**Kick-off: gantry machine for timber wall panels**

Builders of prefabricated houses still staple, nail and trim wall sheathing by hand. They need a gantry machine that runs on floor rails over their framing tables and does this work itself. We expect to sell ten a year. The works cost, with track, should stay below €110,000.

**Work**
- It carries three staplers, a nailer and a router, ready without a hand change.
- Every tool must reach an area 18 m long and 3 m wide.
- The tables are 850 mm high. Panels are 90 to 400 mm thick, and the router cuts through sheathing up to 30 mm.
- It staples at 75 mm pitch while moving at 40 m/min, and can fasten two rows at once.
- Fasteners and cuts lie within ±1 mm of the programmed place.
- Duty is two shifts a day in wood dust.

**Site**
- The free bay is 27 m long, 8 m wide and 3.8 m high, including everything that moves.
- The concrete floor is level within ±3 mm.
- The customer's hoist lifts 2,200 kg; the complete bridge without its track must stay below that.
- Power is 400 V three-phase, fused at 32 A, with 15.5 kW available. Air is 6 to 10 bar. Both come up from a floor duct near the middle of the bay's length.
- The hall has no chip extraction, so the machine must clear the router's chips itself.

**People**
- Operators load and unload beside the machine, with no fence. It must stop by itself before it reaches anyone in its path.
- Electrics follow EN 60204-1; stop functions reach PL d to EN ISO 13849-1.

Layout, materials, processes and suppliers are open. Please show how each target is met, and say plainly where one isn't.

**Design reasoning**

**How many carriages fit on one beam**

The 3 m width looks easy in an 8 m bay until five tools share a beam, because each carriage keeps the others away from one end. Five carriages 480 mm wide, with 70 mm between them for buffers, leave only 0.6 m that all can reach on a 6.7 m beam. To get 3 m, the beam would have to be about 9.1 m long, which is wider than the bay. A single carriage reaches everything but can't fasten two rows at independent places.

I take two carriages, 640 and 480 mm wide. The near one carries two staplers and the router, the far one a stapler and the nailer. With one parked, the other travels 4.31 m. After the tools' offsets, every tool shares 3.51 m.

Along the hall I need 18 m plus the bridge's length and stopping room. Three 6 m track sections give about 14.7 m common to all tools, so I use four. From 23.98 m I subtract the 1.29 m base, 0.23 m of buffers, 1.0 m for the limit switches and 0.78 m between the tools on opposite faces. That leaves 20.7 m.

**A beam that doesn't twist**

The tools work about a metre below the beam's centre, so torsion matters as much as sag. An open section of the same plate has about a thousandth of the torsional stiffness of a closed one. I choose square tube, 300 × 300 × 8 in S355.

Its I is about 1.27 × 10⁸ mm⁴. I estimate the carriages and slides at 450 kg together; at mid-span over the 6.22 m gauge they bend it by 4,400 × 6,220³ / (48 × 210,000 × 1.27 × 10⁸) = 0.8 mm. A 200 mm tube of the same wall would give nearly 3 mm, and the router's depth would follow it.

The drive face has two size 25 rails, 220 mm apart, and the rack with its teeth down, so chips fall out. The other face has one rail. A fourth line would cost two more rails, their pad and four more blocks. With blocks rated at 26 kN and carriages of a few hundred kilograms, I leave it out for the cost aim.

The rail and rack pads and the datum strips are ground in one holding after the last weld, because welding would spoil seats finished earlier. This needs a machine that can grind 5.56 m.

The carriage boxes are routed aluminium, with 20 mm sides and 15 mm decks and floors. In steel these plates would weigh about 170 kg more, over half of my margin to the hoist.

**Driving and holding down the bridge**

With one driven leg, accelerating 1,912 kg at 1.27 m/s² gives a yaw moment of 2,430 N × 3.11 m = 7.6 kN m, or 6.2 kN across side rollers 1.22 m apart. A cross shaft would have to run above the tables and be geared down both legs. So each leg gets its own 1 kW servo, 16:1 reducer and 40-tooth, module 2 pinion, coupled by the controller.

Each gives 0.95 × 3.18 × 16 / 0.04 = 1,210 N. The reducer sees 48 N m rated and 145 N m peak, against 120 and 190 allowed. At 3,000 rpm the bridge runs at 785 mm/s, or 47 m/min.

At peak force it could accelerate at 3.8 m/s². With the mass centre about 1.4 m up, by my estimate, and a 980 mm wheelbase, it starts to tip at about 3.4. A hold-down roller at each end of each leg therefore runs 0.2 mm under the rail head.

The wheels are 180 mm, turned from 42CrMo4, hardened and ground, because they carry the bridge on a bare steel rail. If one leg takes 1,200 kg, each of its four bearings carries 2.9 kN against C = 25 kN. That is over 300,000 km.

If the limit switches fail, the bridge brings ½ × 1,912 × 0.785² = 589 J to two buffers of 1,100 J each; motors still pushing at peak would add 2 × 3,630 × 0.075 = 545 J.

The track is a welded tee with a 50 × 25 head, on feet 589 mm apart. Shim packs, 5 mm thick at the nominal level, take up the floor's ±3 mm. Fishplates join the sections, and slotted rack holes let the racks be butted at the right tooth pitch.

**Five vertical slides**

Each slide is a folded 6 mm steel channel with milled seats. Its rails must cover 600 mm of travel, 335 mm between blocks and one block's length of 78 mm: 1,013 mm, so they are 1,020.

A 400 W braked servo on a 25 × 5 ball screw gives 0.9 × 1.27 × 2π / 0.005 = 1,440 N. I estimate a slide at 54 kg, or 530 N. Motor and screw ride with the slide and the nut stays on the carriage. Blocks and nut sit on a dowelled plate, so once its lines and their chain or loop are freed a gun slide comes off with four M8 screws.

The router's 1.9 N m at an 8 mm cutter radius is 240 N. At the lowest position this loads the lower pair of blocks with 240 × 1,220 / 335 = 870 N, far below their 17 kN each.

The guns need a quick lift between rows. A 32 mm air cylinder with 100 mm stroke does that more cheaply than another servo axis, and pulls 415 N at 6 bar. Six ball rollers under each gun carry it on the board. The router has a closed pressure foot that floats by 45 mm and catches chips at the cutter.

**Ten machines a year**

Nothing here repays a mould or a casting pattern. Frames are sawn tube and laser-cut plate, welded and painted; covers and cabinets are folded sheet; bearing and nut blocks are milled aluminium. The four housings that gather the gun lines are printed in PA12, forty a year. Guns, spindle, guides, racks, drives, extractor, air booster and switchgear are bought.

**Lines, assembly and service**

Mains and air enter a floor chain near mid-track and climb the far column. The cabinets stand on the near leg. Motor leads leave the beam at its middle and reach each carriage by its own chain; three gun slides and the router have chains too, and the far left stapler has a loop of conduit. Chips go by a telescopic pipe and a hose in a chain to an extractor on the far leg.

Each rail is levelled and anchored before its leg goes on and gets its hold-downs. Then come the finished beam, the carriage boxes and the bench-built slides. Cabinets, extractor, air booster, outriggers and chains come last. The inner wheel bearings are greased from nipples on the base, the outer ones at their own housings.

**People in the path**

The braking ramp takes 0.28 m, plus 0.06 m during the scanner's 70 ms: 0.34 m in all. Four scanners watch 2.3 m ahead along the track and to mid-span. The far corner is √(2.3² + 3.11²) = 3.9 m away, within their 5 m range. Light barriers, a rope switch and a stop button join the same safety relay.

**Check against the brief**

- Tools aboard and two rows at once: met.
- Area: met, 20.7 × 3.5 m for every tool.
- Panels of 90 to 400 mm: met; their tops lie at 940 to 1,250 mm, and the slides set the tools from 880 to 1,480 mm above the floor, and the strip stapler hangs 50 mm lower.
- Sheathing of 30 mm: met for depth, with 45 mm of float.
- Stapling at 40 m/min: met from 7.5 bar of supply by the two reel staplers, whose 10 shots a second allow 45 m/min at 75 mm. Below that it hangs on the air booster and is to be tested. The strip stapler is to be tested.
- ±1 mm: to be tested. Backlash is set to 0.3 mm on the track and 0.15 mm on the beam. At 40 m/min each millisecond of firing scatter costs 0.67 mm, and 18 m of rack grow 0.2 mm a degree; these and the slides' bending have to be added up first.
- Two shifts in dust: wheel bearings have the life; the rest is to be tested.
- Bay: met, about 24.5 × 7.0 × 3.3 m of 27 × 8 × 3.8 m, with the bridge run into its buffers at either end and the slides at the top.
- Floor: met by the shims.
- Hoist: met, 1,912 of 2,200 kg.
- Power: met for the 15.5 kW, to be checked for the fuse. Motors total 11.2 kW; at 85 % efficiency, with the 24 V supply, that is about 13.7 of 15.5 kW. The 32 A fuse isn't shown to hold: it needs a power factor above 13.7 / (√3 × 0.4 × 32) = 0.62, to be checked in the drives' data.
- Air: to be tested at the lowest supply pressure. The tools are rated at 6 bar. Straight from the duct, I estimate 0.6 bar lost in the hoses with two staplers firing, 0.15 bar of it in the floor chain; that would leave 6 − 0.6 = 5.4 bar. So an air-driven 2:1 booster, set to 7.5 bar, stands on the far leg ahead of the service unit, whose dump valve still empties the lines to the guns. 7.5 − 0.45 − 6 = 1.05 bar is left for the service unit, the valves and an error in my estimate. The price is more air from the hall's compressor: I reckon with 2.2 × 1,100 = 2,420 l/min, and the buyer has yet to say whether it gives that. At this flow the floor chain's hoses lose 0.15 × 2.2² = 0.7 bar, so the booster gets 5.3 bar.
- Chips: to be tested. I expect 20 m/s in the 80 mm hose at 360 m³/h.
- Stopping for people: missed on the floor until the scanners' fields are longer, then to be tested; missed for someone on a table. The scanners don't see them, and the light beam is only 70 mm ahead of the staple reels, against 0.34 m to stop. It also passes 1.58 m above the floor. In the 0.07 + 2 × 0.28 / 0.785 = 0.78 s that the bridge takes to stop, someone walking toward it at 1.6 m/s comes another 1.25 m nearer, so 0.34 + 1.25 = 1.59 m is needed. EN ISO 13855 adds 1.2 − 0.4 × 0.19 = 1.12 m for reach beyond legs seen 0.19 m up, and the bumpers stand 0.25 m ahead of the scanners, so the floor fields must grow from 2.3 to 3.0 m, still within range. Before release the outriggers must carry scanners, lower than the light beam, that look 3.0 m ahead over the tables as those on the legs must along the floor; how they find someone lying on a 90 mm panel and still clear one of 400 mm has to be worked out. Until that is done, nobody may be on a table while the machine runs. The model still lacks these scanners.
- EN 60204-1 and PL d: to be tested, once each stop function's level is calculated from its parts' failure data.
- Cost: not costed; the parts list must be priced against the €110,000. Two carriages on one rack, three rail lines, air strokes and tool-free processes serve it.

Two trade-offs remain. Both legs are guided sideways to keep their pinions in mesh, so the rails must be laid closely parallel. How closely is still open: the side rollers have 0.1 mm of play and the beam grows 0.07 mm a degree, so a tolerance must be derived from the legs' give. The large sheet pieces don't fit the tumbler, so their edges are broken by hand.

design.py (build123d, millimetres) builds the pieces and their assembly, and ends with product, the parts list, where each made piece names the folder of its shop programs. Its other words: bodies: what moves as one, the first standing still; joins: how the copies of a body hold; joints: a tree, each at 0 in the pose drawn; stops: copies that meet at the end of a range; couples: gears, screws, belts and cables; cables: drawn only; order: each copy with the way it comes from, and how far; show: about six seconds of the product at work; stands: false if it is held, hung or bolted down; mounted: what a wall, door or bench holds; slings: cloth or cord fast to two bodies; yearly: how many are made in a year; spec: the ratings, loads, sizes and flows of such a product; drives: what moves each axis; tools: tool points with their payload; tolerances: datums, sizes and fits that matter, by piece. Part 1 of 8:

FILE: design.py
"""Floor-rail multifunction bridge that staples and routs timber-frame panels.

x runs along the track, y along the beam away from the screen, z up. Pieces of a leg, a carriage or a slide
are drawn about the origin of that unit; the layout at the end places them and records how they go together.
It carries three staplers, a nailer and a router; the saw and glue units that such a bridge can also take are not fitted.
"""

import functools
import math
from collections import defaultdict
from contextlib import contextmanager

from build123d import *


# ---------------------------------------------------------------- standards
PITCH = {3: 0.5, 4: 0.7, 5: 0.8, 6: 1, 8: 1.25, 10: 1.5, 12: 1.75, 14: 2, 16: 2}
CLEAR = {3: 3.4, 4: 4.5, 5: 5.5, 6: 6.6, 8: 9, 10: 11, 12: 13.5, 14: 15.5}
COUNTERBORE = {4: 8, 5: 9.5, 6: 11, 8: 14, 10: 17}
WASHER_T, LEAD_IN = 1.6, 0.5
PX, NX, PY, NY, PZ, NZ = (1, 0, 0), (-1, 0, 0), (0, 1, 0), (0, -1, 0), (0, 0, 1), (0, 0, -1)
BOTH = (-1, 1)
CUT = Mode.SUBTRACT

CREAM, BLACK, ZINC, STEEL = "#e4e0d0 paint", "#17171a paint", "zinc steel", "ground steel"
DARK, GREY, RED, BLUE = "#1c1c1e plastic", "#c9cbcb plastic", "#c8301c paint", "#12384e paint"
S235, S355, DC01, ALU = "mild steel S235", "structural steel S355", "steel DC01", "aluminium 6061-T6"


def grid(us, vs):
    return [(u, v) for u in us for v in vs]


def pair(a, centre=0):
    return (centre - a, centre + a)


def row(count, pitch, centre=0):
    return [centre + (k - (count - 1) / 2) * pitch for k in range(count)]


def on_x(x, points):
    return [(x, y, z) for y, z in points]


def on_y(y, points):
    return [(x, y, z) for x, z in points]


def on_z(z, points):
    return [(x, y, z) for x, y in points]


# ---------------------------------------------------------------- rack drives (DIN 867, module 2)
MODULE, PINION_TEETH, BACKLASH = 2, 40, 0.15
TOOTH_PITCH, PINION_R = math.pi * MODULE, MODULE * PINION_TEETH / 2
RACK_W, RACK_BACK, RACK_HOLE_Y, RACK_SINK = 24, 22, -13, 6.5
RACK_SLOT = 6  # the screw holes are longer by this, so that each length is butted at the tooth pitch whatever its tapped holes stray
DRIVE_SEAT = 56  # from the rack's seat to the drive plate
DRIVE_PLATE = (138, 100, 10)
DRIVE_BOLTS, DRIVE_BOLT_HOLE = grid(pair(54), pair(35)), 10.5  # 2.5 of play to set the backlash
TRAVEL_PLATE_W, TRAVEL_BOLTS = 84, grid(pair(54), pair(30))
REDUCER_RATIO, REDUCER_D, REDUCER_PILOT, REDUCER_TOP = 16, 80, 60, 95
REDUCER_SCREWS = grid(pair(24.75), pair(24.75))  # bolt circle 70
PINION_HUB, PINION_RECESS, SHAFT_D, KEY_W, SHAFT_WASHER_D = 46, 11, 25, 8, 32  # DIN 6885 key
# frame, pilot, half spacing of the screws, shaft, shaft length, screw size
SERVO_80, SERVO_60 = (80, 70, 31.8, 19, 35, 6), (60, 50, 24.75, 14, 30, 5)
SERVO_FLANGE, SERVO_PLUG, SERVO_PLUG_BACK = 10, 13, 50
X_SERVO_L, Y_SERVO_L, Z_SERVO_L = 190, 140, 140
X_SERVO_NM, Y_SERVO_NM, Z_SERVO_NM, SERVO_RPM = 3.18, 2.39, 1.27, 3000  # ratings

# ---------------------------------------------------------------- track
TRACK_RACK_TEETH, RACKS_A_SECTION, SECTIONS = 318, 3, 4
TRACK_RACK_L = TRACK_RACK_TEETH * TOOTH_PITCH
SECTION_L = RACKS_A_SECTION * TRACK_RACK_L
TRACK_END = SECTIONS * SECTION_L / 2
TRACK_MID = 3.5 * TRACK_RACK_L
TRACK_RACK_HOLES = row(4, 500)
FOOT_T, FOOT_L, FOOT_Y, FEET_A_SECTION, ANCHOR_Y = 10, 100, (-95, 105), 11, (-52, 78)
SECTION_FEET = row(FEET_A_SECTION, (SECTION_L - FOOT_L) / (FEET_A_SECTION - 1))  # each section is welded on its own feet in the shop
STOP_FOOT_X = (SECTION_L + FOOT_L) / 2
FISHPLATE, FISHPLATE_Z, FISHPLATE_BOLTS = (200, 12, 25), 33, (20, 80)  # bolts from the joint between two sections
SHIM_T, ANCHOR_SLOT = 5, 24  # to level the track and to line it up
FOOT_TOP = SHIM_T + FOOT_T
TRACK_W, TRACK_HEAD, TRACK_WEB, TRACK_TOP = 50, 25, 16, 75  # a tee, section
HEAD_BOTTOM = TRACK_TOP - TRACK_HEAD
LEDGE_W, LEDGE_TOP = 18, 30
TRACK_PITCH_Y = TRACK_W / 2 + RACK_BACK
END_STOP = (20, 80, 220)
LIMIT_CAM, LIMIT_CAM_W, LIMIT_Y = (590, 1280), 18, -80  # from the end of the track; it trips 500 before the buffers meet
BUSH_D, BEAM_BUSH_D, BUSH_WALL, BUSH_GRIP, GROMMET_D = 80, 110, 3, 8, 12  # cable ways
TROUGH_L, TROUGH_Y, TROUGH_W, TROUGH_H, TROUGH_T, TROUGH_FEET = SECTION_L / 2, 390, 100, 110, 3, pair(900)
TROUGH_FOOT, ANCHOR_MID = (80, 180), sum(ANCHOR_Y) / 2  # flat bar under the trough, levelled to the track on the same shims
TROUGH_ANCHOR_Y = [y - ANCHOR_MID for y in ANCHOR_Y]
GLIDE_L, GLIDE_X, GLIDE_LEG, GLIDE_T, GLIDE_STRIP_T = 2740, 123, 20, 4, 4  # on each wall of the troughs beyond the chain's fixed end
GLIDE_STRIPS, GLIDE_GAP, GLIDE_SINK, GLIDE_HOLES = 5, 3, 0.5, grid(pair(170), [12])  # short strips with gaps, as polyethylene grows when warm
GLIDE_STRIPS_AT = row(GLIDE_STRIPS, GLIDE_L / GLIDE_STRIPS)
GLIDE_SCREWS = [(at + x, y) for at in GLIDE_STRIPS_AT for x, y in GLIDE_HOLES]
# shock absorbers: thread, length behind and before the seat, rod, stroke, head, nut across flats, nut height
TRAVEL_BUFFER, CARRIAGE_BUFFER = (45, 130, 25, 14, 75, (36, 15), 55, 10), (24, 92, 28, 8, 40, (20, 12), 30, 8)
BUFFER_L, CARRIAGE_BUFFER_L = (size[2] + size[4] + size[5][1] for size in (TRAVEL_BUFFER, CARRIAGE_BUFFER))

# ---------------------------------------------------------------- beam
BEAM_L, BEAM_W, BEAM_WALL, BEAM_R, BEAM_Z = 6700, 300, 8, 24, 1900
BEAM_X, BEAM_BOTTOM, BEAM_TOP, BEAM_MID = BEAM_W / 2, BEAM_Z - BEAM_W / 2, BEAM_Z + BEAM_W / 2, BEAM_L / 2
BEAM_PLATE_T, SEAM_Y = 8, 526  # the plates close the ends and stiffen both seams
CAP_W, CAP_T = 280, 3
CAP_SCREWS, CAP_SMALL_SCREWS = grid(pair(110), pair(110)), grid(pair(100), [-65])
RAIL_L, PAD_T = 2780, 8
PAD_W, PAD_GRIND, DATUM_W, DATUM_H = 25, 0.5, 5, 12
GUIDE_L, RAILS_AT, RAIL_HOLES = 2 * RAIL_L, row(2, RAIL_L), row(46, 60)  # two rails, butted
PAD_X = BEAM_X + PAD_T
GUIDE_HOLES = [at + hole for at in RAILS_AT for hole in RAIL_HOLES]
GUIDE_Z = {1: pair(110, BEAM_Z), -1: (1835,)}  # two rails on the drive face, one on the other
BEAM_RACK_TEETH, BEAM_RACK_Z, BEAM_RACK_HOLES = 221, 1919, row(8, 175)
BEAM_RACKS_AT = row(4, BEAM_RACK_TEETH * TOOTH_PITCH)
BEAM_RACK_SCREWS = [at + hole for at in BEAM_RACKS_AT for hole in BEAM_RACK_HOLES]
CROSS_PAD = (260, 40, 15)
TRAY_Y, TRAY_L, TRAY_W, TRAY_H, TRAY_T = 310, 1495, 260, 40, 2
TRAY_SHIFTS, TRAY_HOLES_Y = (0, TRAY_L), (TRAY_Y + 90, TRAY_Y + TRAY_L - 90)  # two trays from each end
TRAY_SCREWS_Y = [y + shift for shift in TRAY_SHIFTS for y in TRAY_HOLES_Y]
CHAIN_LANE_X = 60
STOP_Y, STOP_LEG, STOP_T, STOP_Z = 520, 80, 10, 1698
STOP_SCREWS = grid(pair(28), [STOP_Y - 40])
MAST_Y, MAST_D, MAST_TOP, MAST_FOOT_T, MAST_HOLE = 160, 32, 2480, 6, 20
MAST_SCREWS = grid(pair(34), [MAST_Y])

# size: rail width, rail height, waist, screw, counterbore depth, height over the block, gap, block body, block width, flange,
# length over the seals, steel length, hole spacing along and across, thread, thread depth
GUIDES = {25: (23, 22, 16.6, 6, 9, 36, 5.5, 47, 70, 14, 84, 58, 45, 57, 8, 14), 20: (20, 17.5, 14.6, 5, 8.5, 30, 4.6, 44, 44, 8, 77.5, 50.5, 36, 32, 5, 7)}
Y_BLOCK_H, Z_BLOCK_H = GUIDES[25][5], GUIDES[20][5]

# ---------------------------------------------------------------- outriggers and hose channel
ARM_Y, ARM_Z, ARM_TUBE, ARM_WALL = 45, 1897, (80, 50), 3
ARM_FLANGE_T, ARM_REACH, ARM_DROP_Z = 8, 810, 1560
ARM_TOP = ARM_Z + ARM_TUBE[0] / 2
ARM_BOLTS = grid(pair(18), (1830, 1982))
ARM_HOLES_X, ARM_VENT_X = (ARM_REACH - 25, ARM_REACH), 565
BARRIER_X, BARRIER_Z, BARRIER_HOLE = ARM_REACH + 18, ARM_DROP_Z + 22, 20
ROPE_Z, ROPE_HOLE = ARM_TOP + 26, 14
SWITCH_PLATE_T, SWITCH_X = 4, 820
SWITCH_SCREWS = grid([SWITCH_X], (130, 180))
CHANNEL_X, CHANNEL_Z, CHANNEL_W, CHANNEL_T, CHANNEL_Y = 540, 2332, 140, 3, 15
CHANNEL_SEAM_Y = CHANNEL_Y + (BEAM_L - 2 * CHANNEL_Y) / 3  # folded in three lengths; the seams are ground flush
CHANNEL_POST_Y, CHANNEL_POST_D, CHANNEL_CAP_T = 24, 66, 6
CHANNEL_POST_HOLES = row(3, 116, 2132)
CHANNEL_SCREWS = grid(pair(40), [58])
HOSE_DROP_Y, HOSE_DROP_D = 6330, 120

# ---------------------------------------------------------------- legs: origin on the floor under the column, +y inward
LEG_Y = 240
COLUMN_W, COLUMN_WALL, COLUMN_R, COLUMN_HOLE_D, COLUMN_HOLE_Z = 300, 6, 18, 130, 1598
COLUMN_X = COLUMN_W / 2
BASE_X, BASE_T, BASE_SIDE_Y, BASE_BOTTOM, BASE_TOP = 645, 8, 55, 90, 450
BASE_END_W, BASE_END_BOTTOM = 260, 115
FLANGE_T = 12
FLANGE_TOP = BEAM_BOTTOM - CROSS_PAD[2]
FLANGE_BOLT_X, FLANGE_BOLT_Y = row(5, 55), 170
WHEEL_X, WHEEL_D, WHEEL_W, WHEEL_BORE = 490, 180, 50, 42
WHEEL_Z = TRACK_TOP + WHEEL_D / 2
AXLE_D, AXLE_HALF, AXLE_COLLAR, AXLE_COLLAR_W, AXLE_PRESS, AXLE_PLAY = 35, 102, 48, 7, 0.08, 0.02
AXLE_SLOT, BEARING_BOLT_X, BEARING_FLANGE_T = 50, 65, 15  # UCFL207
KEEPER_Z, KEEPER_BOLT_X, KEEPER_T = 104, 50, 8
GREASE_X, GREASE_Z, GREASE_OUT = 420, 250, 25
ROLLER_X, ROLLER_D, ROLLER_PLATE_T, ROLLER_COLLAR, ROLLER_WINDOW = 612, 35, 12, 20, (38, 70)
ROLLER_Y = (TRACK_W + ROLLER_D) / 2 + 0.1
HOLD_ROLLER_D, HOLD_ROLLER_W, HOLD_STUD, HOLD_T, HOLD_Y, HOLD_BOLTS = 19, 11, 20, 20, -27, grid((-66, -112), [140])
HOLD_Z = HEAD_BOTTOM - 0.2 - HOLD_ROLLER_D / 2
SCANNER_Y, SCANNER_Z, SCANNER_W, SCANNER_PLUG_Z = -90, 170, 80, 232
SCANNER_SCREW_Y, SCANNER_SCREW_Z, BASE_PORTS = pair(22), 195, grid(row(3, 30), [260])
SCRAPER_T, SCRAPER_SCREWS = 6, grid(pair(22), [130])
BUFFER_Z = 190
X_DRIVE_Y = TRACK_PITCH_Y + PINION_R + 0.2  # opens the backlash to 0.3, for the play of the side rollers
SHELF_Z, SHELF_T, SHELF_X, SHELF_EDGE = LEDGE_TOP + DRIVE_SEAT + DRIVE_PLATE[2], 12, 120, 149
JACK_BAR_L, JACK_BAR_W, JACK_DROP = 140, 16, 6
JACK_BAR_SCREWS = grid(pair(60), [SHELF_EDGE - JACK_BAR_W / 2])
COVER_T, COVER_Y, COVER_X, COVER_Z, COVER_END_Z = 2, 152, (250, 372, 405), (110, 400), (200, 360)
COVER_SCREWS = grid(pair(391), (225, 335))
BUMPER_Z, BUMPER_X, BUMPER_W, BUMPER_L, BUMPER_WALL, BUMPER_NOSE = 385, 775, 150, 330, 4, 950
BUMPER_ARM_Y, BUMPER_ARM_W, SHOE_T = 50, 50, 3
BUMPER_BOLTS = grid(pair(90), pair(25))
WING_BOLTS = grid([830], (60, 220))

# cabinets and guards: origin at their mid-height, drawn on the +x side
CABINET_Z, CABINET_H, SHEET_T = 970, 1020, 2
CABINET_HALF = CABINET_H / 2
CABINET_BOLTS = grid(pair(100), pair(430))
CABINET_PORTS = grid([0], pair(300))
ISOLATOR_Z, ISOLATOR_W, ISOLATOR_DEPTH, ISOLATOR_SCREWS = 720, 58, 50, grid(pair(24), pair(24))
POST_BOLT_Y, POST_BOLT_Z = -125, (-450, -330, 330, 450)
VENTS, VENT_W, VENT_SCREW = grid([20], pair(300)), 177, 96
DOOR_X, DOOR_HALF, DOOR_D, DOOR_GAP = (200, 585), 480, 15, 3
HINGE_X, HINGE_Y, HINGE_Z, HINGE_T = DOOR_X[1] + DOOR_GAP / 2, -COLUMN_X - 7, pair(400), 6
HINGE_HOLE_X, HINGE_HOLE_Z, DOOR_SWING = 17, pair(18), 183.7
LOCK_X, LOCK_Z, LOCK_D, LOCK_FLATS = 225, pair(335), 19, 16
DOOR_SEAL_W = 8
PANEL_X, PANEL_Y, PANEL_T, STANDOFF_L = 397, 129, 4, 15
PANEL_SCREWS = grid(pair(173), pair(400))
LOW_SHELF_Z, LOW_SHELF_H, LOW_SHELF_TOP_T = 580, 236, 3
LOW_SHELF_BOLT_Z = pair(60)
WING_X, WING_R, WING_SKIN_END, WING_TIP, WING_PLATE_T = 880, 130, 50, 335, 3
WING_FRAME_T = 5
WING_SCREW_Z = (-485, -245, 0, 245, 485)
WING_POST_SCREW_X, WING_FRAME_SCREW_Y = 668, 32
PANE_Y, PANE_T = (55, 332), 5
PANE_SCREWS = grid((65, 322), (-490, -165, 165, 490))
CONE_AT, CONE_D, CONE_H, CONE_BASE, CONE_BASE_T = (790, 50), 56, 72, 80, 3
BUTTON_Z, BUTTON_PLATE_T = (1110, 1045), 3
BUTTON_SCREWS = grid(pair(22), (1020, 1078, 1136))
DRUM_X, DRUM_D, DRUM_H, VESSEL_D, VESSEL_H = 325, 340, 560, 170, 360
TURBINE_D, TURBINE_H, TURBINE_RIBS = 130, 110, 12
SIGHT_D, SIGHT_BORE, SIGHT_Z, SIGHT_ANGLE = 64, 40, 324, 30
DRUM_LUGS = grid(pair(140), [125])
AIR_UNIT_SCREWS = grid(pair(60), [640])
INLET_AT, DUST_HOLE_Y, SCREEN_LEAD_AT, SCREEN_LEAD_X = (-85, 520), -30, (0, 1270), 25
LEAD_PLATE_Z, LEAD_PLATE_SCREWS = (1205, 1315), grid(pair(38), (1217, 1303))
COLUMN_COVER_Z, COLUMN_COVER_SCREWS, COLUMN_PORT_D = (460, 1345), grid(pair(124), (480, 998)) + grid(pair(100), (953, 1330)), 40

# screen: origin in the middle of its face
SCREEN_AT, SCREEN_TILT, SCREEN_BOX, SCREEN_BACK_T = (0, -235, 1500), 17, (514, 362, 110), 4
SCREEN_BEZEL, SCREEN_CUTOUT, SCREEN_GLASS = (460, 310, 10), (424, 274), (400, 250)
SCREEN_SCREWS = grid(pair(221), pair(110))
SCREEN_SIDE_SCREWS, SCREEN_RIGHT_SCREWS = grid(pair(130), [-92]), grid([105], (-32, -66))
KEY_AT = (-135, -45)
VESA = grid(pair(50), pair(50))  # VESA 100
SCREEN_ARM_Z, SCREEN_ARM_W, WALL_PLATE_T, VESA_T = 1540, 60, 8, 6
WALL_BOLTS = grid(pair(90), pair(35, SCREEN_ARM_Z))
DESK_Z, DESK_D, DESK_T = 1420, 180, 4
DESK_SCREWS = grid(pair(90), [DESK_Z - 35])

# ---------------------------------------------------------------- carriages: origin on the floor under their middle
SIDE_T, LID_T = 20, 15
SIDE_IN = PAD_X + Y_BLOCK_H
SIDE_OUT = SIDE_IN + SIDE_T
SIDE_BOTTOM, SIDE_TOP = 1705, 2150
ADAPTER_T, ADAPTER_W, ADAPTER_Z, NUT_HEAD_HOLE = 12, 200, (1737, 2148), 18  # each slide comes off the carriage on its own plate
ADAPTER_BOLTS, ADAPTER_DOWELS, DOWEL_D, DOWEL_L = grid(pair(88), (1765, 2100)), grid(pair(88), [1930]), 10, 30
DOWEL_TIGHT, DOWEL_FREE = DOWEL_D - 0.04, DOWEL_D + 0.03  # reamed: pressed into the carriage's side, sliding in the plate
SLIDE_X = SIDE_OUT + ADAPTER_T
BUFFER_BLOCK, BUFFER_BLOCK_INSET, BUFFER_BLOCK_SCREW_X, BETWEEN_Z = (90, 25, 40), 5, pair(32), 1726  # between the carriages
DECK = SIDE_TOP + LID_T
BAR_W, BAR_L, BAR_SIDE_HOLES, BAR_BOTTOM_HOLES = 30, 180, row(4, 50), row(3, 50)
Y_DRIVE_Z = BEAM_RACK_Z - PINION_R
PINION_HOLE_D, ADJUSTER_Z, ADJUSTER = 90, 1790, (22, 52, 22)
ADJUSTER_SCREW_Y, ADJUSTER_BOLT_U = pair(17), 7
HOME_SWITCH_Z, HOME_SWITCH_INSET, HOME_SWITCH_HOLE, HOME_SWITCH_SCREW_Y, HOME_FLAG = 2075, 45, 13, pair(22), (10, 180, 25)
HOME_LEAD = 130  # the flag begins this far before the buffer
FLOOR_WINDOW_D, DECK_WINDOW_D, M8_SINK = 150, 120, 8.5
CHAIN_BRACKET_X, CHAIN_BRACKET_T, CHAIN_INSET, CHAIN_BRACKET_SCREWS = (-78, -18), 3, 65, grid((-62, -34), [30])
# slides: name, face, place along the carriage, height of the tool's foot, and the router or what feeds the gun
CARRIAGES = {
    "near": {"y": 1150, "half": 320, "idle_blocks": (-60, 258), "lid_screws": (-300, -125, 185, 300), "windows": pair(170),
             "slides": [("strip stapler", -1, 90, 1400, "strip"), ("near stapler", -1, -210, 915, "reel"), ("router", 1, -40, 960, "router")]},
    "far": {"y": 5800, "half": 240, "idle_blocks": pair(178), "lid_screws": (-220, -125, 100, 220), "windows": (0,),
            "slides": [("far left stapler", -1, -40, 1240, "reel"), ("far right nailer", 1, -40, 1345, "coil")]},
}
TAB_FACES, WARNING_TAB, WARNING_TAB_Z = {"near": -1, "far": 1}, (82, 5, 30), 2005  # on the end that faces the other carriage
WARNING_TAB_SCREWS = grid([SIDE_IN + SIDE_T / 2], pair(7.5, WARNING_TAB_Z))
BLOCK_INSET, DRIVE_INSET, BAR_INSET = 62, 68, 102
POST_X, POST_TUBE, POST_WALL, POST_FOOT_T, POST_TOP = 124, (80, 60), 5, 8, 2650
POST_BOLTS = grid(pair(30), pair(46))
VALVE_SCREW_Z, VALVE_D = (2540, 2620), 50
ROUTER_POST_Y, ROUTER_POST_TOP, HOSE_POST_Y = 85, 2330, 230
BOX_Y, BOX_Z, BOX_SIZE, BOX_LID, BOX_WALL = -505, 2512, (430, 306, 90), 15, 3
BOX_BRACKET_T, BOX_BRACKET_Z = 6, (2400, 2520)
BOX_SCREWS = grid(pair(200), pair(138))  # lid and bracket are screwed to the corner posts, outside the seal
GLAND_X = row(6, 40, 40)
MODULE_BASE, MODULE_BODY, MODULE_AT, BOX_BOSS_H = (110, 70, 2), (90, 62, 12), (0, 60), 10
STRIP_Y, STRIP_SCREW_X = -50, pair(130)
MODULE_HOLES = grid(pair(50), pair(30))
PIPE_U, PIPE_V, PIPE_D, PIPE_Z, PIPE_LUG_Z = 94, -250, 80, (1815, 2620), (1900, 2100)
PIPE_WALL, PIPE_LUG_T, PIPE_LUG_SCREWS = 2, 4, grid((55, 80), [-25])
INNER_PIPE_D, INNER_PIPE_L, WIPER_L = 70, 800, 20
DUST_LINE_D, DUST_BORE, DUST_LIFT = 65, 60, 5  # the hose in the chain
REDUCER_SMALL, REDUCER_CONE, REDUCER_LARGE, DUST_REDUCER_WALL, CUFF_L = 40, 60, 65, 1.5, 30  # lengths along the hose reducer
CUFF_GRIP = 0.8  # the rubber is stretched this far over the spigot
HOSE_D, HOSE_R, HOSE_ARCH_Z, HOSE_ARM_T, HOSE_END_Y = 88, 100, 2810, 8, -50

# energy chains: height, width, bend radius, link pitch
SLIDE_CHAIN, ROUTER_CHAIN, BEAM_CHAIN = (25, 50, 140, 42), (25, 50, 100, 42), (35, 90, 100, 60)
DUST_CHAIN, FLOOR_CHAIN = (82, 100, 190, 75), (50, 88, 150, 91)
CHAIN_SCREWS, CHAIN_END_L, CHAIN_END_T, CHAIN_SIDE_T = (20, 55), 70, 3, 4  # screws from each end
SLIDE_CHAIN_FIXED, SLIDE_CHAIN_MOVING, SLIDE_CHAIN_LEGS = 2570, 1440, 820
# one slide has a loop of flexible conduit in place of a chain; it leans out from its post, and swings back over the motor
LOOP_SLIDE, LOOP_D, LOOP_BORE, LOOP_R, LOOP_LEAN_R, LOOP_RISE = "far left stapler", 40, 33, 198, 110, 22
LOOP_CLIP_WALL, LOOP_CLIP_RING, LOOP_CLIP_W = 4, (82, 102), 30  # its clips take the screws of a chain's ends
ROUTER_CABLES_V, CABLE_LIFT = pair(11), 1.5
ROUTER_CHAIN_FIXED, ROUTER_CHAIN_MOVING, ROUTER_CHAIN_LEGS, ROUTER_CHAIN_U = 2250, 1010, 530, 33
BEAM_CHAIN_FIXED, BEAM_CHAIN_LEGS = 3290, 3245
BEAM_CHAIN_SEAT = BEAM_TOP + TRAY_T + 2 * BEAM_CHAIN[2]
DUST_CHAIN_FIXED, DUST_CHAIN_LOOP = 3200, 840
DUST_CHAIN_SEAT = CHANNEL_Z + CHANNEL_T + 2 * DUST_CHAIN[2]
HOSE_END_Z = DUST_CHAIN_SEAT + DUST_CHAIN[0] / 2 + DUST_LIFT
FLOOR_CHAIN_FIXED, FLOOR_CHAIN_MOVING, FLOOR_CHAIN_LOOP, FLOOR_CHAIN_RAMPS = 240, 118, -2700, (1400, 950)
FLOOR_OUTLET_X = FLOOR_CHAIN_FIXED + 80  # mains and air come up from a duct in the floor
TROUGH_FLOOR = FOOT_TOP + TROUGH_T
FLOOR_CHAIN_SEAT, STOOL_Y, STOOL_T = 165, 325, 5  # the moving end lies lower than the loop, as a gliding chain's does

# ---------------------------------------------------------------- slides: u (x) out from the carriage, v (y) across, w (z) up from the tool's foot
FOOT_RANGE = (880, 1480)
SLIDE_W, SLIDE_T, SLIDE_R, SLIDE_TOP = 148, 6, 8, 1560  # as wide as the vises open
SEAT_CUT, SEAT_R = 1, 6  # milled from the web under the rails and the bearing blocks
WEB_IN = Z_BLOCK_H - SEAT_CUT + SLIDE_T
BLOCK_SEAT_U = WEB_IN - SEAT_CUT
STAPLER_FLANGE = [(68, 245), (68, 555), (138, 575), (96, SLIDE_TOP)]
ROUTER_FLANGE = [(126, 198), (126, 1100), (96, SLIDE_TOP)]
Z_RAIL_V, Z_RAIL_W, Z_RAIL_L, Z_RAIL_HOLES = 42, 755, 1020, row(17, 60)
Z_BLOCK_Z, NUT_Z = (1765, 2100), 2100
SCREW_U, SCREW_D, SCREW_LEAD, SCREW_SHOULDER, SCREW_THREAD_L = 66, 25, 5, 1470, 900
JOURNAL_D, BEARING_D, BEARING_W = 20, 42, 12  # 7004 and 6004
NUT_D, NUT_FLANGE_T = 40, 10  # DIN 69051
NUT_SCREWS = grid(pair(18.03), pair(18.03))  # bolt circle 51
NUT_BLOCK_H, NUT_NECK, NUT_PAD_T, SLOT_W = 60, 30, 3, 36
NUT_HEAD, NUT_HEAD_W, NUT_BOLT_Z = (-27, 28), 66, pair(17)
SLOT_ENDS = (NUT_Z - FOOT_RANGE[1] - NUT_BLOCK_H / 2 - NUT_PAD_T, NUT_Z - FOOT_RANGE[0] + NUT_BLOCK_H / 2 + NUT_PAD_T)
TOP_BLOCK, TOP_BLOCK_SCREWS = (63, 90, 35), grid(pair(37), (8, 27))
RETAINER_T, RETAINER_SCREWS = 6, [(26, 0), (-26, 0), (0, 26), (0, -26)]
BEARING_PROUD = 1  # the outer rings stand out of their block, so that the retainer clamps them and not the block
LOW_BLOCK, LOW_BLOCK_SCREW_V = (61, 68, 16), pair(26.5)
LOW_BLOCK_W = SCREW_SHOULDER - SCREW_THREAD_L - 14
BELL_L, BELL_FLANGE_T, BELL_SCREWS = 85, 10, grid([0], pair(37))
SPIGOT_D, SPIGOT_L = 50, 4  # centres the bell housing on the top bearing block
SPACER_L, LOCK_NUT_L, JOURNAL_L, DRIVE_END, COUPLING_W, COUPLING_L = 11, 10, 53, (17, 25), SCREW_SHOULDER + 62, 50
Z_MOTOR_W = SCREW_SHOULDER + TOP_BLOCK[2] + BELL_L
CHAIN_CLIP_U, CHAIN_CLIP_T, CHAIN_CLIP_W, CHAIN_CLIP_SCREWS = 113, 5, (1432, 1505), grid([62], (1450, 1480))
HOUSING_U, HOUSING_V, HOUSING_W, HOUSING_WALL, HOUSING_SIDE, HOUSING_STEP = (99, 153), 40, (1385, CHAIN_CLIP_W[1]), 3, 12, 1415
HOUSING_SCREWS, HOUSING_SLOT = grid(pair(33.5), [1470]), ((119, 145), (1400, 1432))  # the motor's cable leaves by the slot
CONDUIT_U, CONDUIT_D, CONDUIT_BORE, CONDUIT_W, CONDUIT_SPIGOT = 123, 40, 31, (870, HOUSING_W[0]), (36, 12)
HOLDER_W, HOLDER_H, HOLDER_T, HOLDER_SCREWS = 50, 45, 4, grid([110], (835, 852))
ROUTER_CLIP_SCREWS, ROUTER_FLANGE_HOLES = grid([95], (1025, 1065)), grid([90], row(6, 50, 475))
CABLE_CLIP_U, CABLE_CLIP_W, CABLE_CLIP_EYE, CABLE_CLIP_T = 100, row(3, 120, 775), -14, 1.5
TOOL_STROKE, TOOL_RAIL_W, TOOL_RAIL_L, TOOL_RAIL_HOLES, TOOL_BLOCK_W = 100, 390, 280, row(5, 60), (392, 480)
TOOL_PLATE_U, TOOL_PLATE_W, TOOL_T, GUN_MOUNT_V, CHEEK_T = WEB_IN + Z_BLOCK_H, (340, 525), 8, 54, 6
FIT_ROOM = 0.3  # before painting, on each side of a gun between its cheeks and of a cylinder shelf between its flanges; the screws draw it shut
CYLINDER_U, CYLINDER_W, CYLINDER_L, CYLINDER_NOSE, CYLINDER_SHOULDER = 158, 600, 180, (30, 26), 34  # round, bore 32, nose M30x1.5
CYLINDER_SHELF_U, CYLINDER_SHELF_T, FORK_U, FORK_V = (46, 185), 12, 100, 38  # the ball nut passes through its fork
CYLINDER_SHELF_SCREWS = grid((64, 122), [CYLINDER_W - CYLINDER_SHELF_T / 2])
TOOL_LUG_U, TOOL_LUG_T, CHEEK_BACK, CHEEK_FRONT = 104, 10, 45, 138
ROLLER_H, BALL_ROLLER_D, BALL_D, SOLE_ROLLER_V = 55, 50, 30, 36
# tool carriers: how far the rollers hang under the tool's foot, ends of the sole, places of the rollers, the gun's axis, its screws
CARRIERS = {"long": {"drop": 0, "ends": (-125, 190), "rollers": row(3, 95, 65), "gun": 160, "screw": 112},
            "frame": {"drop": 50, "ends": (-12, 258), "rollers": row(3, 109, 124), "gun": 168, "screw": 102}}
CARRIER_OF, GUN_SCREW_W = {"reel": "long", "coil": "long", "strip": "frame"}, (105, 165)
TAIL_TOP, CHEEK_NOSE = 120, (150, 195)
FRAME_FRONT, FRAME_SHOULDER, FRAME_WINDOW_U, FRAME_WINDOWS = 208, (112, 150), (145, 195), ((40, 372), (390, 527))
# guns: x out from the gun's axis
GUN_BOTTOM, NOSE_W, NOSE_HALF, GUN_D, GUN_TOP, GUN_FRONT = 66, 3, 8, 76, 278, 80
REEL_AT, REEL_D, FEED_END, FEED_TOP, FEED_HALF = (245, 195), 255, 145, 100, 14
STRIP_GUN_D, STRIP_GUN_TOP, COLLAR_W, SETTING_PIN_W, SETTING_PIN_END = 54, 512, (345, 370), 335, 102
NAILER_D, NAILER_TOP, NAIL_DRUM_AT, NAIL_DRUM_D, NAIL_DRUM_W, NAIL_FEED_W = 54, 420, (180, 350), 224, 60, 190
GUN_INLETS = {"reel": ((98, 0, 335), (55, 0, 303)), "strip": ((60, 0, 175), (42, -10, 175)), "coil": ((48, 4, 400), (48, -12, 400))}  # air, and the firing pilot
SPINDLE_W, SPINDLE_SIZE, SPINDLE_L = ROUTER_FLANGE[0][1], 100, 295
SPINDLE_U = WEB_IN + SPINDLE_SIZE / 2
SPINDLE_SCREWS = grid(pair(11), (228, 340, 455))
# the router's pressure foot: a closed box on four ball rollers, which two guided cylinders press on the board
FOOT_BOX, FOOT_BOX_WALL, FOOT_BOX_W, FOOT_SOLE_T, FOOT_LID_T, FOOT_LIFT = 140, 4, (46, 144), 8, 6, 45
FOOT_ROLLERS, FOOT_MOUTH_D, FOOT_PORT_W = grid(pair(46), pair(46)), 84, 96
FOOT_CYLINDER, FOOT_CYLINDER_W, FOOT_GUIDES, FOOT_YOKE = (80, 34, 120), 208, pair(27), (116, 30, 10)
FOOT_CYLINDER_SCREWS, FOOT_YOKE_SCREWS = grid(pair(14.5), (228, 308)), pair(50)

# switchgear: places on the two mounting plates
SERVO_DRIVES_AT = grid(row(5, 64), [-315]) + grid(row(4, 64), [-55])
INVERTER_AT, RESISTORS_AT, FILTER_AT = (-120, 240), grid((30, 110), [240]), (0, -220)  # only the steel roof lies above the resistors
DRIVE_DUCTS, CONTROL_DUCTS, DIN_RAILS = (75, -185), (240, 40), (340, 140, -60, -380)
DUCT_SCREW_X, DIN_SCREW_X, DIN_H = pair(130), pair(150), 7.5
DRIVE_TABS, INVERTER_TABS, RESISTOR_TABS, FILTER_TABS = 92, 122, 122, 62


# ================================================================ features, used inside a BuildPart
def facing(point, normal):
    return Location(Plane(origin=point, z_dir=normal))


def block(xs, ys, zs, mode=Mode.ADD):
    with Locations((min(xs), min(ys), min(zs))):
        Box(max(xs) - min(xs), max(ys) - min(ys), max(zs) - min(zs), align=Align.MIN, mode=mode)


def bosses(points, normal, d, height):
    with Locations(*[facing(p, normal) for p in points]):
        Cylinder(d / 2, height, align=(Align.CENTER, Align.CENTER, Align.MIN))


def holes(points, normal, d, depth):
    """Holes from points on a face whose outward normal is given."""
    with Locations(*[facing(p, normal) for p in points]):
        Cylinder(d / 2, depth, align=(Align.CENTER, Align.CENTER, Align.MAX), mode=CUT)


def counterbores(points, normal, size, sink, depth):
    holes(points, normal, CLEAR[size], depth)
    holes(points, normal, COUNTERBORE[size], sink)


def blind_threads(points, normal, size, depth):
    """Tapped holes, drilled three pitches deeper and ending in the drill's point."""
    core, deep = round(size - PITCH[size] + 0.01, 1), depth + 3 * PITCH[size]
    holes(points, normal, size, depth)
    holes(points, normal, core, deep)
    with Locations(*[facing(p, normal) * Pos(0, 0, -deep) for p in points]):
        Cone(0, core / 2, core / 2 / math.tan(math.radians(59)), align=(Align.CENTER, Align.CENTER, Align.MAX), mode=CUT)


def outline(plane, corners):
    """A sketch through corners (a, b) or (a, b, radius)."""
    if sum(p[0] * q[1] - q[0] * p[1] for p, q in zip(corners, corners[1:] + corners[:1])) < 0:
        corners = corners[::-1]
    with BuildSketch(plane) as sketch:
        Polygon(*[c[:2] for c in corners], align=None)
        for a, b, radius in [c for c in corners if len(c) > 2]:
            fillet(sketch.vertices().sort_by_distance((a, b, 0))[0], radius)
    return sketch.sketch


def slab(axis, ends, corners, mode=Mode.ADD):
    """An outline extruded between two places on an axis; its coordinates are the other two axes, in order."""
    low, high = sorted(ends)
    plane = {"x": Plane.YZ.offset(low), "y": Plane.XZ.offset(-high), "z": Plane.XY.offset(low)}[axis]
    extrude(outline(plane, list(corners)), high - low, dir=plane.z_dir, mode=mode)


def rounded(us, vs, radius):
    return [(us[0], vs[0], radius), (us[1], vs[0], radius), (us[1], vs[1], radius), (us[0], vs[1], radius)]


def folded(path, t, radius=None):
    """The section of a folded sheet: the metal lies to the left of the path; radius is the inner one."""
    radius = radius or t
    lefts = [Vector(p[1] - q[1], q[0] - p[0]).normalized() for p, q in zip(path, path[1:])]
    near, far = [], []
    for k, point in enumerate(path):
        a, b = lefts[max(k - 1, 0)], lefts[min(k, len(lefts) - 1)]
        other = Vector(point) + (a + b) * (t / (1 + a.dot(b)))
        turn = a.cross(b).Z
        radii = [(), ()] if abs(turn) < 1e-6 else [(radius + t,), (radius,)][:: 1 if turn > 0 else -1]
        near.append((*point, *radii[0]))
        far.append((other.X, other.Y, *radii[1]))
    return near + far[::-1]


def tray(xs, ys, top, depth, t):
    """A sheet with four flanges folded down from the face at z = top; the corners are relieved."""
    relief = 2 * t
    for axis, (a, b), (c, d) in (("y", xs, ys), ("x", ys, xs)):
        slab(axis, (c + relief, d - relief), folded([(b, top - depth), (b, top), (a, top), (a, top - depth)], t))


def box_tube(axis, ends, centre, size, wall, radius):
    for inset, mode in ((0, Mode.ADD), (wall, CUT)):
        slab(axis, ends, rounded(pair(size[0] / 2 - inset, centre[0]), pair(size[1] / 2 - inset, centre[1]), radius - inset), mode)


def pipe(d, wall, length):
    bosses([(0, 0, 0)], PZ, d, length)
    holes([(0, 0, length)], PZ, d - 2 * wall, length)


def channel(ends, width, height, t):
    """A folded channel along x, open upward."""
    slab("x", ends, folded([(-width / 2, height), (-width / 2, 0), (width / 2, 0), (width / 2, height)], t))


def turned(profile):
    """A profile of (radius, z) revolved about z."""
    revolve(outline(Plane.XZ, list(profile)), Axis.Z)


def hexagon(across, zs):
    slab("z", zs, [(across / math.sqrt(3) * math.cos(k * math.pi / 3), across / math.sqrt(3) * math.sin(k * math.pi / 3)) for k in range(6)])


# ================================================================ the list of pieces
PIECES = {}


def made(name, material, finish=CREAM):
    PIECES[name] = {"folder": name.lower().replace(" ", "_").replace("-", "_"), "material": material, "finish": finish}
    return functools.cache


def bought(name, sold_as, material, finish, grams, threads=(), **more):
    PIECES[name] = {"bought": sold_as, "material": material, "finish": finish, "grams": grams, **({"threads": list(threads)} if threads else {}), **more}
    return functools.cache


def thread(points, normal, d, depth, pitch=None, male=False):
    return [{"male": male, "d": d, "pitch": pitch or PITCH[d], "from": list(p), "to": [a - n * depth for a, n in zip(p, normal)]} for p in points]


# ================================================================ standard fasteners
# Every screw and nut is fitted with medium thread lock
STANDARDS = {"Cap screw": "ISO4762", "Button screw": "ISO7380", "Hex bolt": "ISO4017", "Countersunk screw": "ISO10642", "Set screw": "ISO4026", "Nut": "ISO4032", "Washer": "ISO7089"}
CAP_HEAD = {3: (5.5, 2.5), 4: (7, 3), 5: (8.5, 4), 6: (10, 5), 8: (13, 6), 10: (16, 8)}
BUTTON_HEAD = {4: (7.6, 2.5), 5: (9.5, 3), 6: (10.5, 4), 8: (14, 5)}
HEX_HEAD = {4: (7, 2.8, 3.2), 5: (8, 3.5, 4.7), 6: (10, 4, 5.2), 8: (13, 5.3, 6.8), 10: (16, 6.4, 8.4), 12: (18, 7.5, 10.8), 14: (21, 8.8, 12.8)}


def socket(key, top, depth):
    with BuildSketch(Plane.XY.offset(top)) as sketch:
        RegularPolygon(key / math.sqrt(3), 6)
    extrude(sketch.sketch, -depth, mode=CUT)


@functools.cache
def make_fastener(kind, d, length=0):
    r, lead = d / 2, min(0.6, 0.12 * d)
    shank = [(0, -length), (r - lead, -length), (r, lead - length)]
    with BuildPart() as part:
        if kind == "Cap screw":
            head, key = CAP_HEAD[d]
            turned([*shank, (r, 0), (head / 2, 0), (head / 2, 0.9 * d), (0.45 * head, d), (0, d)])
            socket(key, d, 0.55 * d)
        elif kind == "Button screw":
            head, key = BUTTON_HEAD[d]
            turned([*shank, (r, 0), (head / 2, 0), (head / 2, 0.08 * d), (0.45 * head, 0.22 * d), (0.23 * head, 0.55 * d), (0, 0.55 * d)])
            socket(key, 0.55 * d, 0.35 * d)
        elif kind == "Countersunk screw":
            turned([*shank, (r, -0.62 * d), (1.12 * d, 0), (0, 0)])
            socket(BUTTON_HEAD[d][1], 0, 0.44 * d)
        elif kind == "Set screw":
            turned([*shank, (r, 0), (0, 0)])
            socket(r, 0, 0.39 * d)
        elif kind == "Hex bolt":
            turned([*shank, (r, 0), (0, 0)])
            hexagon(HEX_HEAD[d][0], (0, HEX_HEAD[d][1]))
        elif kind == "Nut":
            hexagon(HEX_HEAD[d][0], (0, HEX_HEAD[d][2]))
            holes([(0, 0, 0)], NZ, d, d)
        else:
            pipe(2 * d, r - 0.2, WASHER_T)
    return part.part


# ================================================================ track
@made("Track rail", S355, "#3a3733 paint")
def make_track_rail():
    """The head of the rail: bright-drawn flat, h11, bare where wheels and rollers run."""
    with BuildPart() as part:
        block(pair(SECTION_L / 2), pair(TRACK_W / 2), (HEAD_BOTTOM, TRACK_TOP))
    return part.part


@made("Track web", S355, "#3a3733 paint")
def make_track_web():
    with BuildPart() as part:
        block(pair(SECTION_L / 2), pair(TRACK_WEB / 2), (FOOT_TOP, HEAD_BOTTOM))
        holes([(side * (SECTION_L / 2 - x), TRACK_WEB / 2, FISHPLATE_Z) for side in BOTH for x in FISHPLATE_BOLTS], PY, CLEAR[8], TRACK_WEB)
    return part.part


@made("Fishplate", S235, ZINC)
def make_fishplate():
    """Bolts two sections of the track together, on the rack's side of the web"""
    length, t, height = FISHPLATE
    with BuildPart() as part:
        block(pair(length / 2), (0, t), pair(height / 2))
        holes([(side * x, t, 0) for side in BOTH for x in FISHPLATE_BOLTS], PY, 8, t)
    return part.part


@made("Rack ledge", S235, "#3a3733 paint")
def make_rack_ledge():
    screws = [(x + hole, TRACK_PITCH_Y + RACK_HOLE_Y) for x in row(RACKS_A_SECTION, TRACK_RACK_L) for hole in TRACK_RACK_HOLES]
    with BuildPart() as part:
        block(pair(SECTION_L / 2), (TRACK_W / 2, TRACK_W / 2 + LEDGE_W), (FOOT_TOP, LEDGE_TOP))
        holes(on_z(LEDGE_TOP, screws), PZ, 6, LEDGE_TOP - FOOT_TOP)
    return part.part


def foot(t):
    with BuildPart() as part:
        slab("z", (0, t), rounded(pair(FOOT_L / 2), FOOT_Y, 5))
        with BuildSketch():
            with Locations(*grid([0], ANCHOR_Y)):
                SlotOverall(ANCHOR_SLOT, CLEAR[12], rotation=90)
        extrude(amount=t, mode=CUT)
    return part.part


@made("Foot plate", S235, "#a9a595 paint")
def make_foot_plate():
    return foot(FOOT_T)


@made("Foot shim", S235, ZINC)
def make_foot_shim():
    return foot(SHIM_T)


@made("End stop", S235)
def make_end_stop():
    t, width, height = END_STOP
    with BuildPart() as part:
        side = [(TRACK_W / 2, 0), (TRACK_W / 2, 15), (width / 2, 40), (width / 2, height, 15)]  # the waist clears the anchors
        slab("x", (0, t), side + [(-y, *rest) for y, *rest in side[::-1]])
        holes([(0, 0, BUFFER_Z - FOOT_TOP)], NX, TRAVEL_BUFFER[0] + 1, t)
    return part.part


@made("Limit cam", S235, "#3a3733 paint")
def make_limit_cam():
    """Trips the limit switch in the leg"""
    with BuildPart() as part:
        block(pair((LIMIT_CAM[1] - LIMIT_CAM[0]) / 2), pair(LIMIT_CAM_W / 2), (0, LIMIT_CAM_W))
    return part.part


def snap_bush(hole, bore, grip, lip):
    """Its flange lies on z = 0."""
    r = hole / 2
    with BuildPart() as part:
        turned([(bore / 2, 2), (r + lip, 2), (r + lip, 0), (r, 0), (r, -grip), (r + 0.8, -grip), (r - 1, -grip - 2), (bore / 2, -grip - 2)])
    return part.part


@bought("Cable bush", "snap-in cable grommet for an 80 hole in walls up to 8, bore 74", "rubber", "black rubber", 14)
def make_cable_bush():
    return snap_bush(BUSH_D, BUSH_D - 2 * BUSH_WALL, BUSH_GRIP, 4)


@bought("Wall grommet", "cable grommet for a 14 hole in walls up to 8, bore 6.5", "rubber", "black rubber", 2)
def make_wall_grommet():
    return snap_bush(ROPE_HOLE, 6.5, BUSH_GRIP, 2)


@bought("Trough bush", "snap-in cable grommet for an 80 hole in sheet of 3, bore 74", "rubber", "black rubber", 9)
def make_trough_bush():
    return snap_bush(BUSH_D, BUSH_D - 2 * BUSH_WALL, TROUGH_T, 3)

@bought("Beam bush", "snap-in cable grommet for a 110 hole in walls up to 8, bore 104", "rubber", "black rubber", 19)
def make_beam_bush():
    """Lines the cable way from each column into the beam"""
    return snap_bush(BEAM_BUSH_D, BEAM_BUSH_D - 2 * BUSH_WALL, BUSH_GRIP, 4)


FLOOR_CHAIN_SCREWS_X = [FLOOR_CHAIN_FIXED - s for s in CHAIN_SCREWS]


@made("Floor trough", S235)
def make_floor_trough():
    with BuildPart() as part:
        channel(pair(TROUGH_L / 2), TROUGH_W, TROUGH_H, TROUGH_T)
        holes(on_z(TROUGH_T, grid([x - TROUGH_L / 2 for x in FLOOR_CHAIN_SCREWS_X], [0])), PZ, CLEAR[5], TROUGH_T)
        holes([(FLOOR_OUTLET_X - TROUGH_L / 2, 0, TROUGH_T)], PZ, BUSH_D, TROUGH_T)
    return part.part


@made("Trough foot", S235)
def make_trough_foot():
    with BuildPart() as part:
        block(pair(TROUGH_FOOT[0] / 2), pair(TROUGH_FOOT[1] / 2), (0, FOOT_T))
        holes(on_z(FOOT_T, grid([0], TROUGH_ANCHOR_Y)), PZ, CLEAR[12], FOOT_T)
    return part.part


GLIDE_TOP = TROUGH_FLOOR + FLOOR_CHAIN[0] - GLIDE_STRIP_T


@made("Glide ledge", S235)
def make_glide_ledge():
    """Carries the upper run of the chain where no lower run lies under it. Its corner is the x axis."""
    with BuildPart() as part:
        block(pair(GLIDE_L / 2), (0, GLIDE_LEG), (0, GLIDE_LEG))
        block(pair(GLIDE_L / 2), (GLIDE_T, GLIDE_LEG), (GLIDE_T, GLIDE_LEG), CUT)
        holes(on_z(0, GLIDE_SCREWS), NZ, 4, GLIDE_T)
    return part.part


@bought("Glide strip", "wear strip 18 x 4 for a chain trough, polyethylene, countersunk for M4", "HDPE", DARK, 40)
def make_glide_strip():
    half, top = (GLIDE_L / GLIDE_STRIPS - GLIDE_GAP) / 2, -GLIDE_STRIP_T
    with BuildPart() as part:
        slab("y", (2, GLIDE_LEG), [(-half, 0), (half, 0), (half, top + 1), (half - 4, top), (4 - half, top), (-half, top + 1)])
        holes(on_z(top, GLIDE_HOLES), NZ, CLEAR[4], GLIDE_STRIP_T)
        holes(on_z(top, GLIDE_HOLES), NZ, 2.24 * 4, GLIDE_SINK)
        with Locations(*[facing(p, NZ) for p in on_z(top + GLIDE_SINK, GLIDE_HOLES)]):
            Cone(2, 1.12 * 4, 0.62 * 4, align=(Align.CENTER, Align.CENTER, Align.MAX), mode=CUT)
    return part.part


@bought("Floor anchor", "concrete screw anchor 12 x 100, flanged hexagon head", "steel", ZINC, 32)
def make_floor_anchor():
    """Drawn down to the floor; the part in the concrete is left off"""
    with BuildPart() as part:
        turned([(0, -FOOT_TOP), (6, -FOOT_TOP), (6, 0), (13, 0), (13, 2), (0, 2)])
        hexagon(17, (2, 10))
    return part.part


# ================================================================ racks, pinions, reducers and servos
def rack(teeth, screws):
    """Teeth toward +y, pitch line on y = 0, a gap at each end."""
    half, flank = teeth * TOOTH_PITCH / 2, math.tan(math.radians(20))
    tip, root = TOOTH_PITCH / 4 - MODULE * flank, TOOTH_PITCH / 4 + 1.25 * MODULE * flank
    shape = ((-root, -1.25 * MODULE), (-tip, MODULE), (tip, MODULE), (root, -1.25 * MODULE))
    edge = [(x + dx, y) for x in row(teeth, TOOTH_PITCH) for dx, y in shape]
    with BuildPart() as part:
        block(pair(half), (-RACK_BACK, -2 * MODULE), (0, RACK_W))
        for width, depth in ((CLEAR[6], RACK_W), (COUNTERBORE[6], RACK_SINK)):
            with BuildSketch(Plane.XY.offset(RACK_W)):
                with Locations(*grid(screws, [RACK_HOLE_Y])):
                    SlotOverall(width + RACK_SLOT, width)
            extrude(amount=-depth, mode=CUT)
        slab("z", (0, RACK_W), [(-half, -2 * MODULE), (-half, -1.25 * MODULE), *edge, (half, -1.25 * MODULE), (half, -2 * MODULE)])
    return part.part


TRACK_RACKS_AT = row(SECTIONS * RACKS_A_SECTION, TRACK_RACK_L)


@bought("Track rack", "rack, module 2, 24 x 24, hardened, with slotted holes: a run of 12 lengths of 1998", "steel C45", "blackened steel", 8100 * len(TRACK_RACKS_AT))
def make_track_rack():
    """The lengths are butted with a setting gauge, and are listed as one piece"""
    one = rack(TRACK_RACK_TEETH, TRACK_RACK_HOLES)
    return Compound([Pos(x, 0) * one for x in TRACK_RACKS_AT])


@bought("Beam rack", "rack, module 2, 24 x 24, hardened, with slotted holes: a run of 4 lengths of 1389", "steel C45", "#5d564c steel", 5630 * len(BEAM_RACKS_AT))
def make_beam_rack():
    """The lengths are butted with a setting gauge, and are listed as one piece"""
    one = rack(BEAM_RACK_TEETH, BEAM_RACK_HOLES)
    return Compound([Pos(x, 0) * one for x in BEAM_RACKS_AT])


@bought("Pinion", "spur pinion, module 2, 40 teeth, 24 wide, hardened and ground, bore 25 with keyway", "case-hardening steel 16MnCr5", STEEL, 990)
def make_pinion():
    pressure = math.radians(20)
    base = PINION_R * math.cos(pressure)

    def flank(radius):
        roll = math.acos(min(1, base / radius))
        return (TOOTH_PITCH / 2 - BACKLASH) / (2 * PINION_R) + math.tan(pressure) - pressure - math.tan(roll) + roll

    radii = [PINION_R + MODULE * k for k in (-1.25, -0.6, 0, 0.5, 1)]
    with BuildPart() as part:
        with BuildSketch():
            with BuildLine():
                flanks = []
                for tooth in range(PINION_TEETH):
                    for side in BOTH:
                        angles = [2 * math.pi * tooth / PINION_TEETH + side * flank(r) for r in radii]
                        flanks.append([(r * math.cos(a), r * math.sin(a)) for r, a in zip(radii, angles)][::-side])
                for this, following in zip(flanks, flanks[1:] + flanks[:1]):
                    ThreePointArc(this[0], this[2], this[4])
                    Line(this[4], following[0])
            make_face()
        extrude(amount=RACK_W)
        bosses([(0, 0, RACK_W)], PZ, 45, PINION_HUB - RACK_W)
        holes([(0, 0, 0)], NZ, SHAFT_D, PINION_HUB)
        holes([(0, 0, 0)], NZ, SHAFT_WASHER_D + 4, PINION_RECESS)
        block((0, SHAFT_D / 2 + 3.3), pair(KEY_W / 2), (0, PINION_HUB), CUT)
    return part.part


@bought("Shaft end washer", "shaft end washer 9 x 32 x 2", "steel", ZINC, 12)
def make_shaft_end_washer():
    with BuildPart() as part:
        pipe(SHAFT_WASHER_D, (SHAFT_WASHER_D - CLEAR[8]) / 2, 2)
    return part.part


def reducer_plate(width, bolts, hole):
    length, _, t = DRIVE_PLATE
    with BuildPart() as part:
        slab("z", (0, t), rounded(pair(length / 2), pair(width / 2), 6))
        holes([(0, 0, t)], PZ, REDUCER_PILOT, t)
        holes(on_z(t, REDUCER_SCREWS), PZ, CLEAR[5], t)
        holes(on_z(t, bolts), PZ, hole, t)
    return part.part


@made("Drive plate", ALU, "anodised aluminium")
def make_drive_plate():
    return reducer_plate(DRIVE_PLATE[1], DRIVE_BOLTS, DRIVE_BOLT_HOLE)


@made("Travel drive plate", S235, ZINC)
def make_travel_drive_plate():
    """Hangs under the drive shelf on four bolts that are turned from above"""
    return reducer_plate(TRAVEL_PLATE_W, TRAVEL_BOLTS, 8)


REDUCER = "planetary reducer size 80, 16:1, 120 N m rated, 190 N m peak, output on taper roller bearings for 5.5 kN, with key and clamping hub"
SERVO_80_SCREWS, SERVO_60_SCREWS = (grid(pair(frame[2]), pair(frame[2])) for frame in (SERVO_80, SERVO_60))
SHAFT_END = PINION_RECESS + 0.5 - DRIVE_SEAT
INPUT_CLAMP, SLIT = (16, -6, 78), 0.5  # seat of the clamping screw, half the slit


def clamp_thread(seat, size):
    return thread([(seat[0], SLIT, seat[2])], NY, size, 3 * size)


def clamping_hub(seat, size, zs):
    """Slits a hub toward +x, with a screw seat on the -y side."""
    block((0, 30), pair(SLIT), zs, CUT)
    holes([(seat[0], SLIT, seat[2])], NY, size, 30)
    holes([(seat[0], 0, seat[2])], PY, CLEAR[size], 30)
    holes([seat], PY, CAP_HEAD[size][0] + 0.6, 30)


@bought("Reducer housing", REDUCER, "steel", "#35302b paint", 1700, thread(on_z(DRIVE_PLATE[2], REDUCER_SCREWS), NZ, 5, 12) + thread(on_z(REDUCER_TOP, SERVO_80_SCREWS), PZ, 6, 13))
def make_reducer_housing():
    face = DRIVE_PLATE[2]
    with BuildPart() as part:
        turned([(15.05, 2), (REDUCER_PILOT / 2 - 0.52, 2), (REDUCER_PILOT / 2 - 0.02, 2.5), (REDUCER_PILOT / 2 - 0.02, face), (REDUCER_D / 2, face), (REDUCER_D / 2, 60),
                (18.05, 60), (18.05, 58), (32, 58), (32, 26), (15.05, 26)])
        slab("z", (60, REDUCER_TOP), rounded(pair(40), pair(40), 6))
        holes([(0, 0, REDUCER_TOP)], PZ, 36.1, REDUCER_TOP - 60)
        holes([(0, 0, REDUCER_TOP)], PZ, 50, REDUCER_TOP - 62)
        holes([INPUT_CLAMP], PY, 10, 40)  # reaches the clamping screw
        holes([(0, 0, REDUCER_TOP)], PZ, SERVO_80[1] + 0.04, 4)
        holes(on_z(face, REDUCER_SCREWS), NZ, 5, 12)
        holes(on_z(REDUCER_TOP, SERVO_80_SCREWS), PZ, 6, 13)
    return part.part


@bought("Reducer output", REDUCER, "steel", STEEL, 790, thread([(0, 0, SHAFT_END)], NZ, 8, 19))
def make_reducer_output():
    shoulder = PINION_HUB - DRIVE_SEAT
    with BuildPart() as part:
        turned([(0, SHAFT_END), (SHAFT_D / 2 - 0.5, SHAFT_END), (SHAFT_D / 2, SHAFT_END + 0.5), (SHAFT_D / 2, shoulder), (15, shoulder), (15, 26.1), (31.5, 26.1), (31.5, 46), (0, 46)])
        block((0, SHAFT_D / 2 + 3), pair(KEY_W / 2), (SHAFT_END + 1, shoulder - 1))
        holes([(0, 0, SHAFT_END)], NZ, 8, 19)
    return part.part


@bought("Reducer input", REDUCER, "steel", STEEL, 450, clamp_thread(INPUT_CLAMP, 5))
def make_reducer_input():
    bore, floor = SERVO_80[3] / 2, REDUCER_TOP - SERVO_80[4] - 1
    with BuildPart() as part:
        turned([(0, 46.1), (24, 46.1), (24, 57.9), (18, 57.9), (18, 63), (24, 63), (24, 88), (bore, 88), (bore, floor), (0, floor)])
        clamping_hub(INPUT_CLAMP, 5, (63, 88))
    return part.part
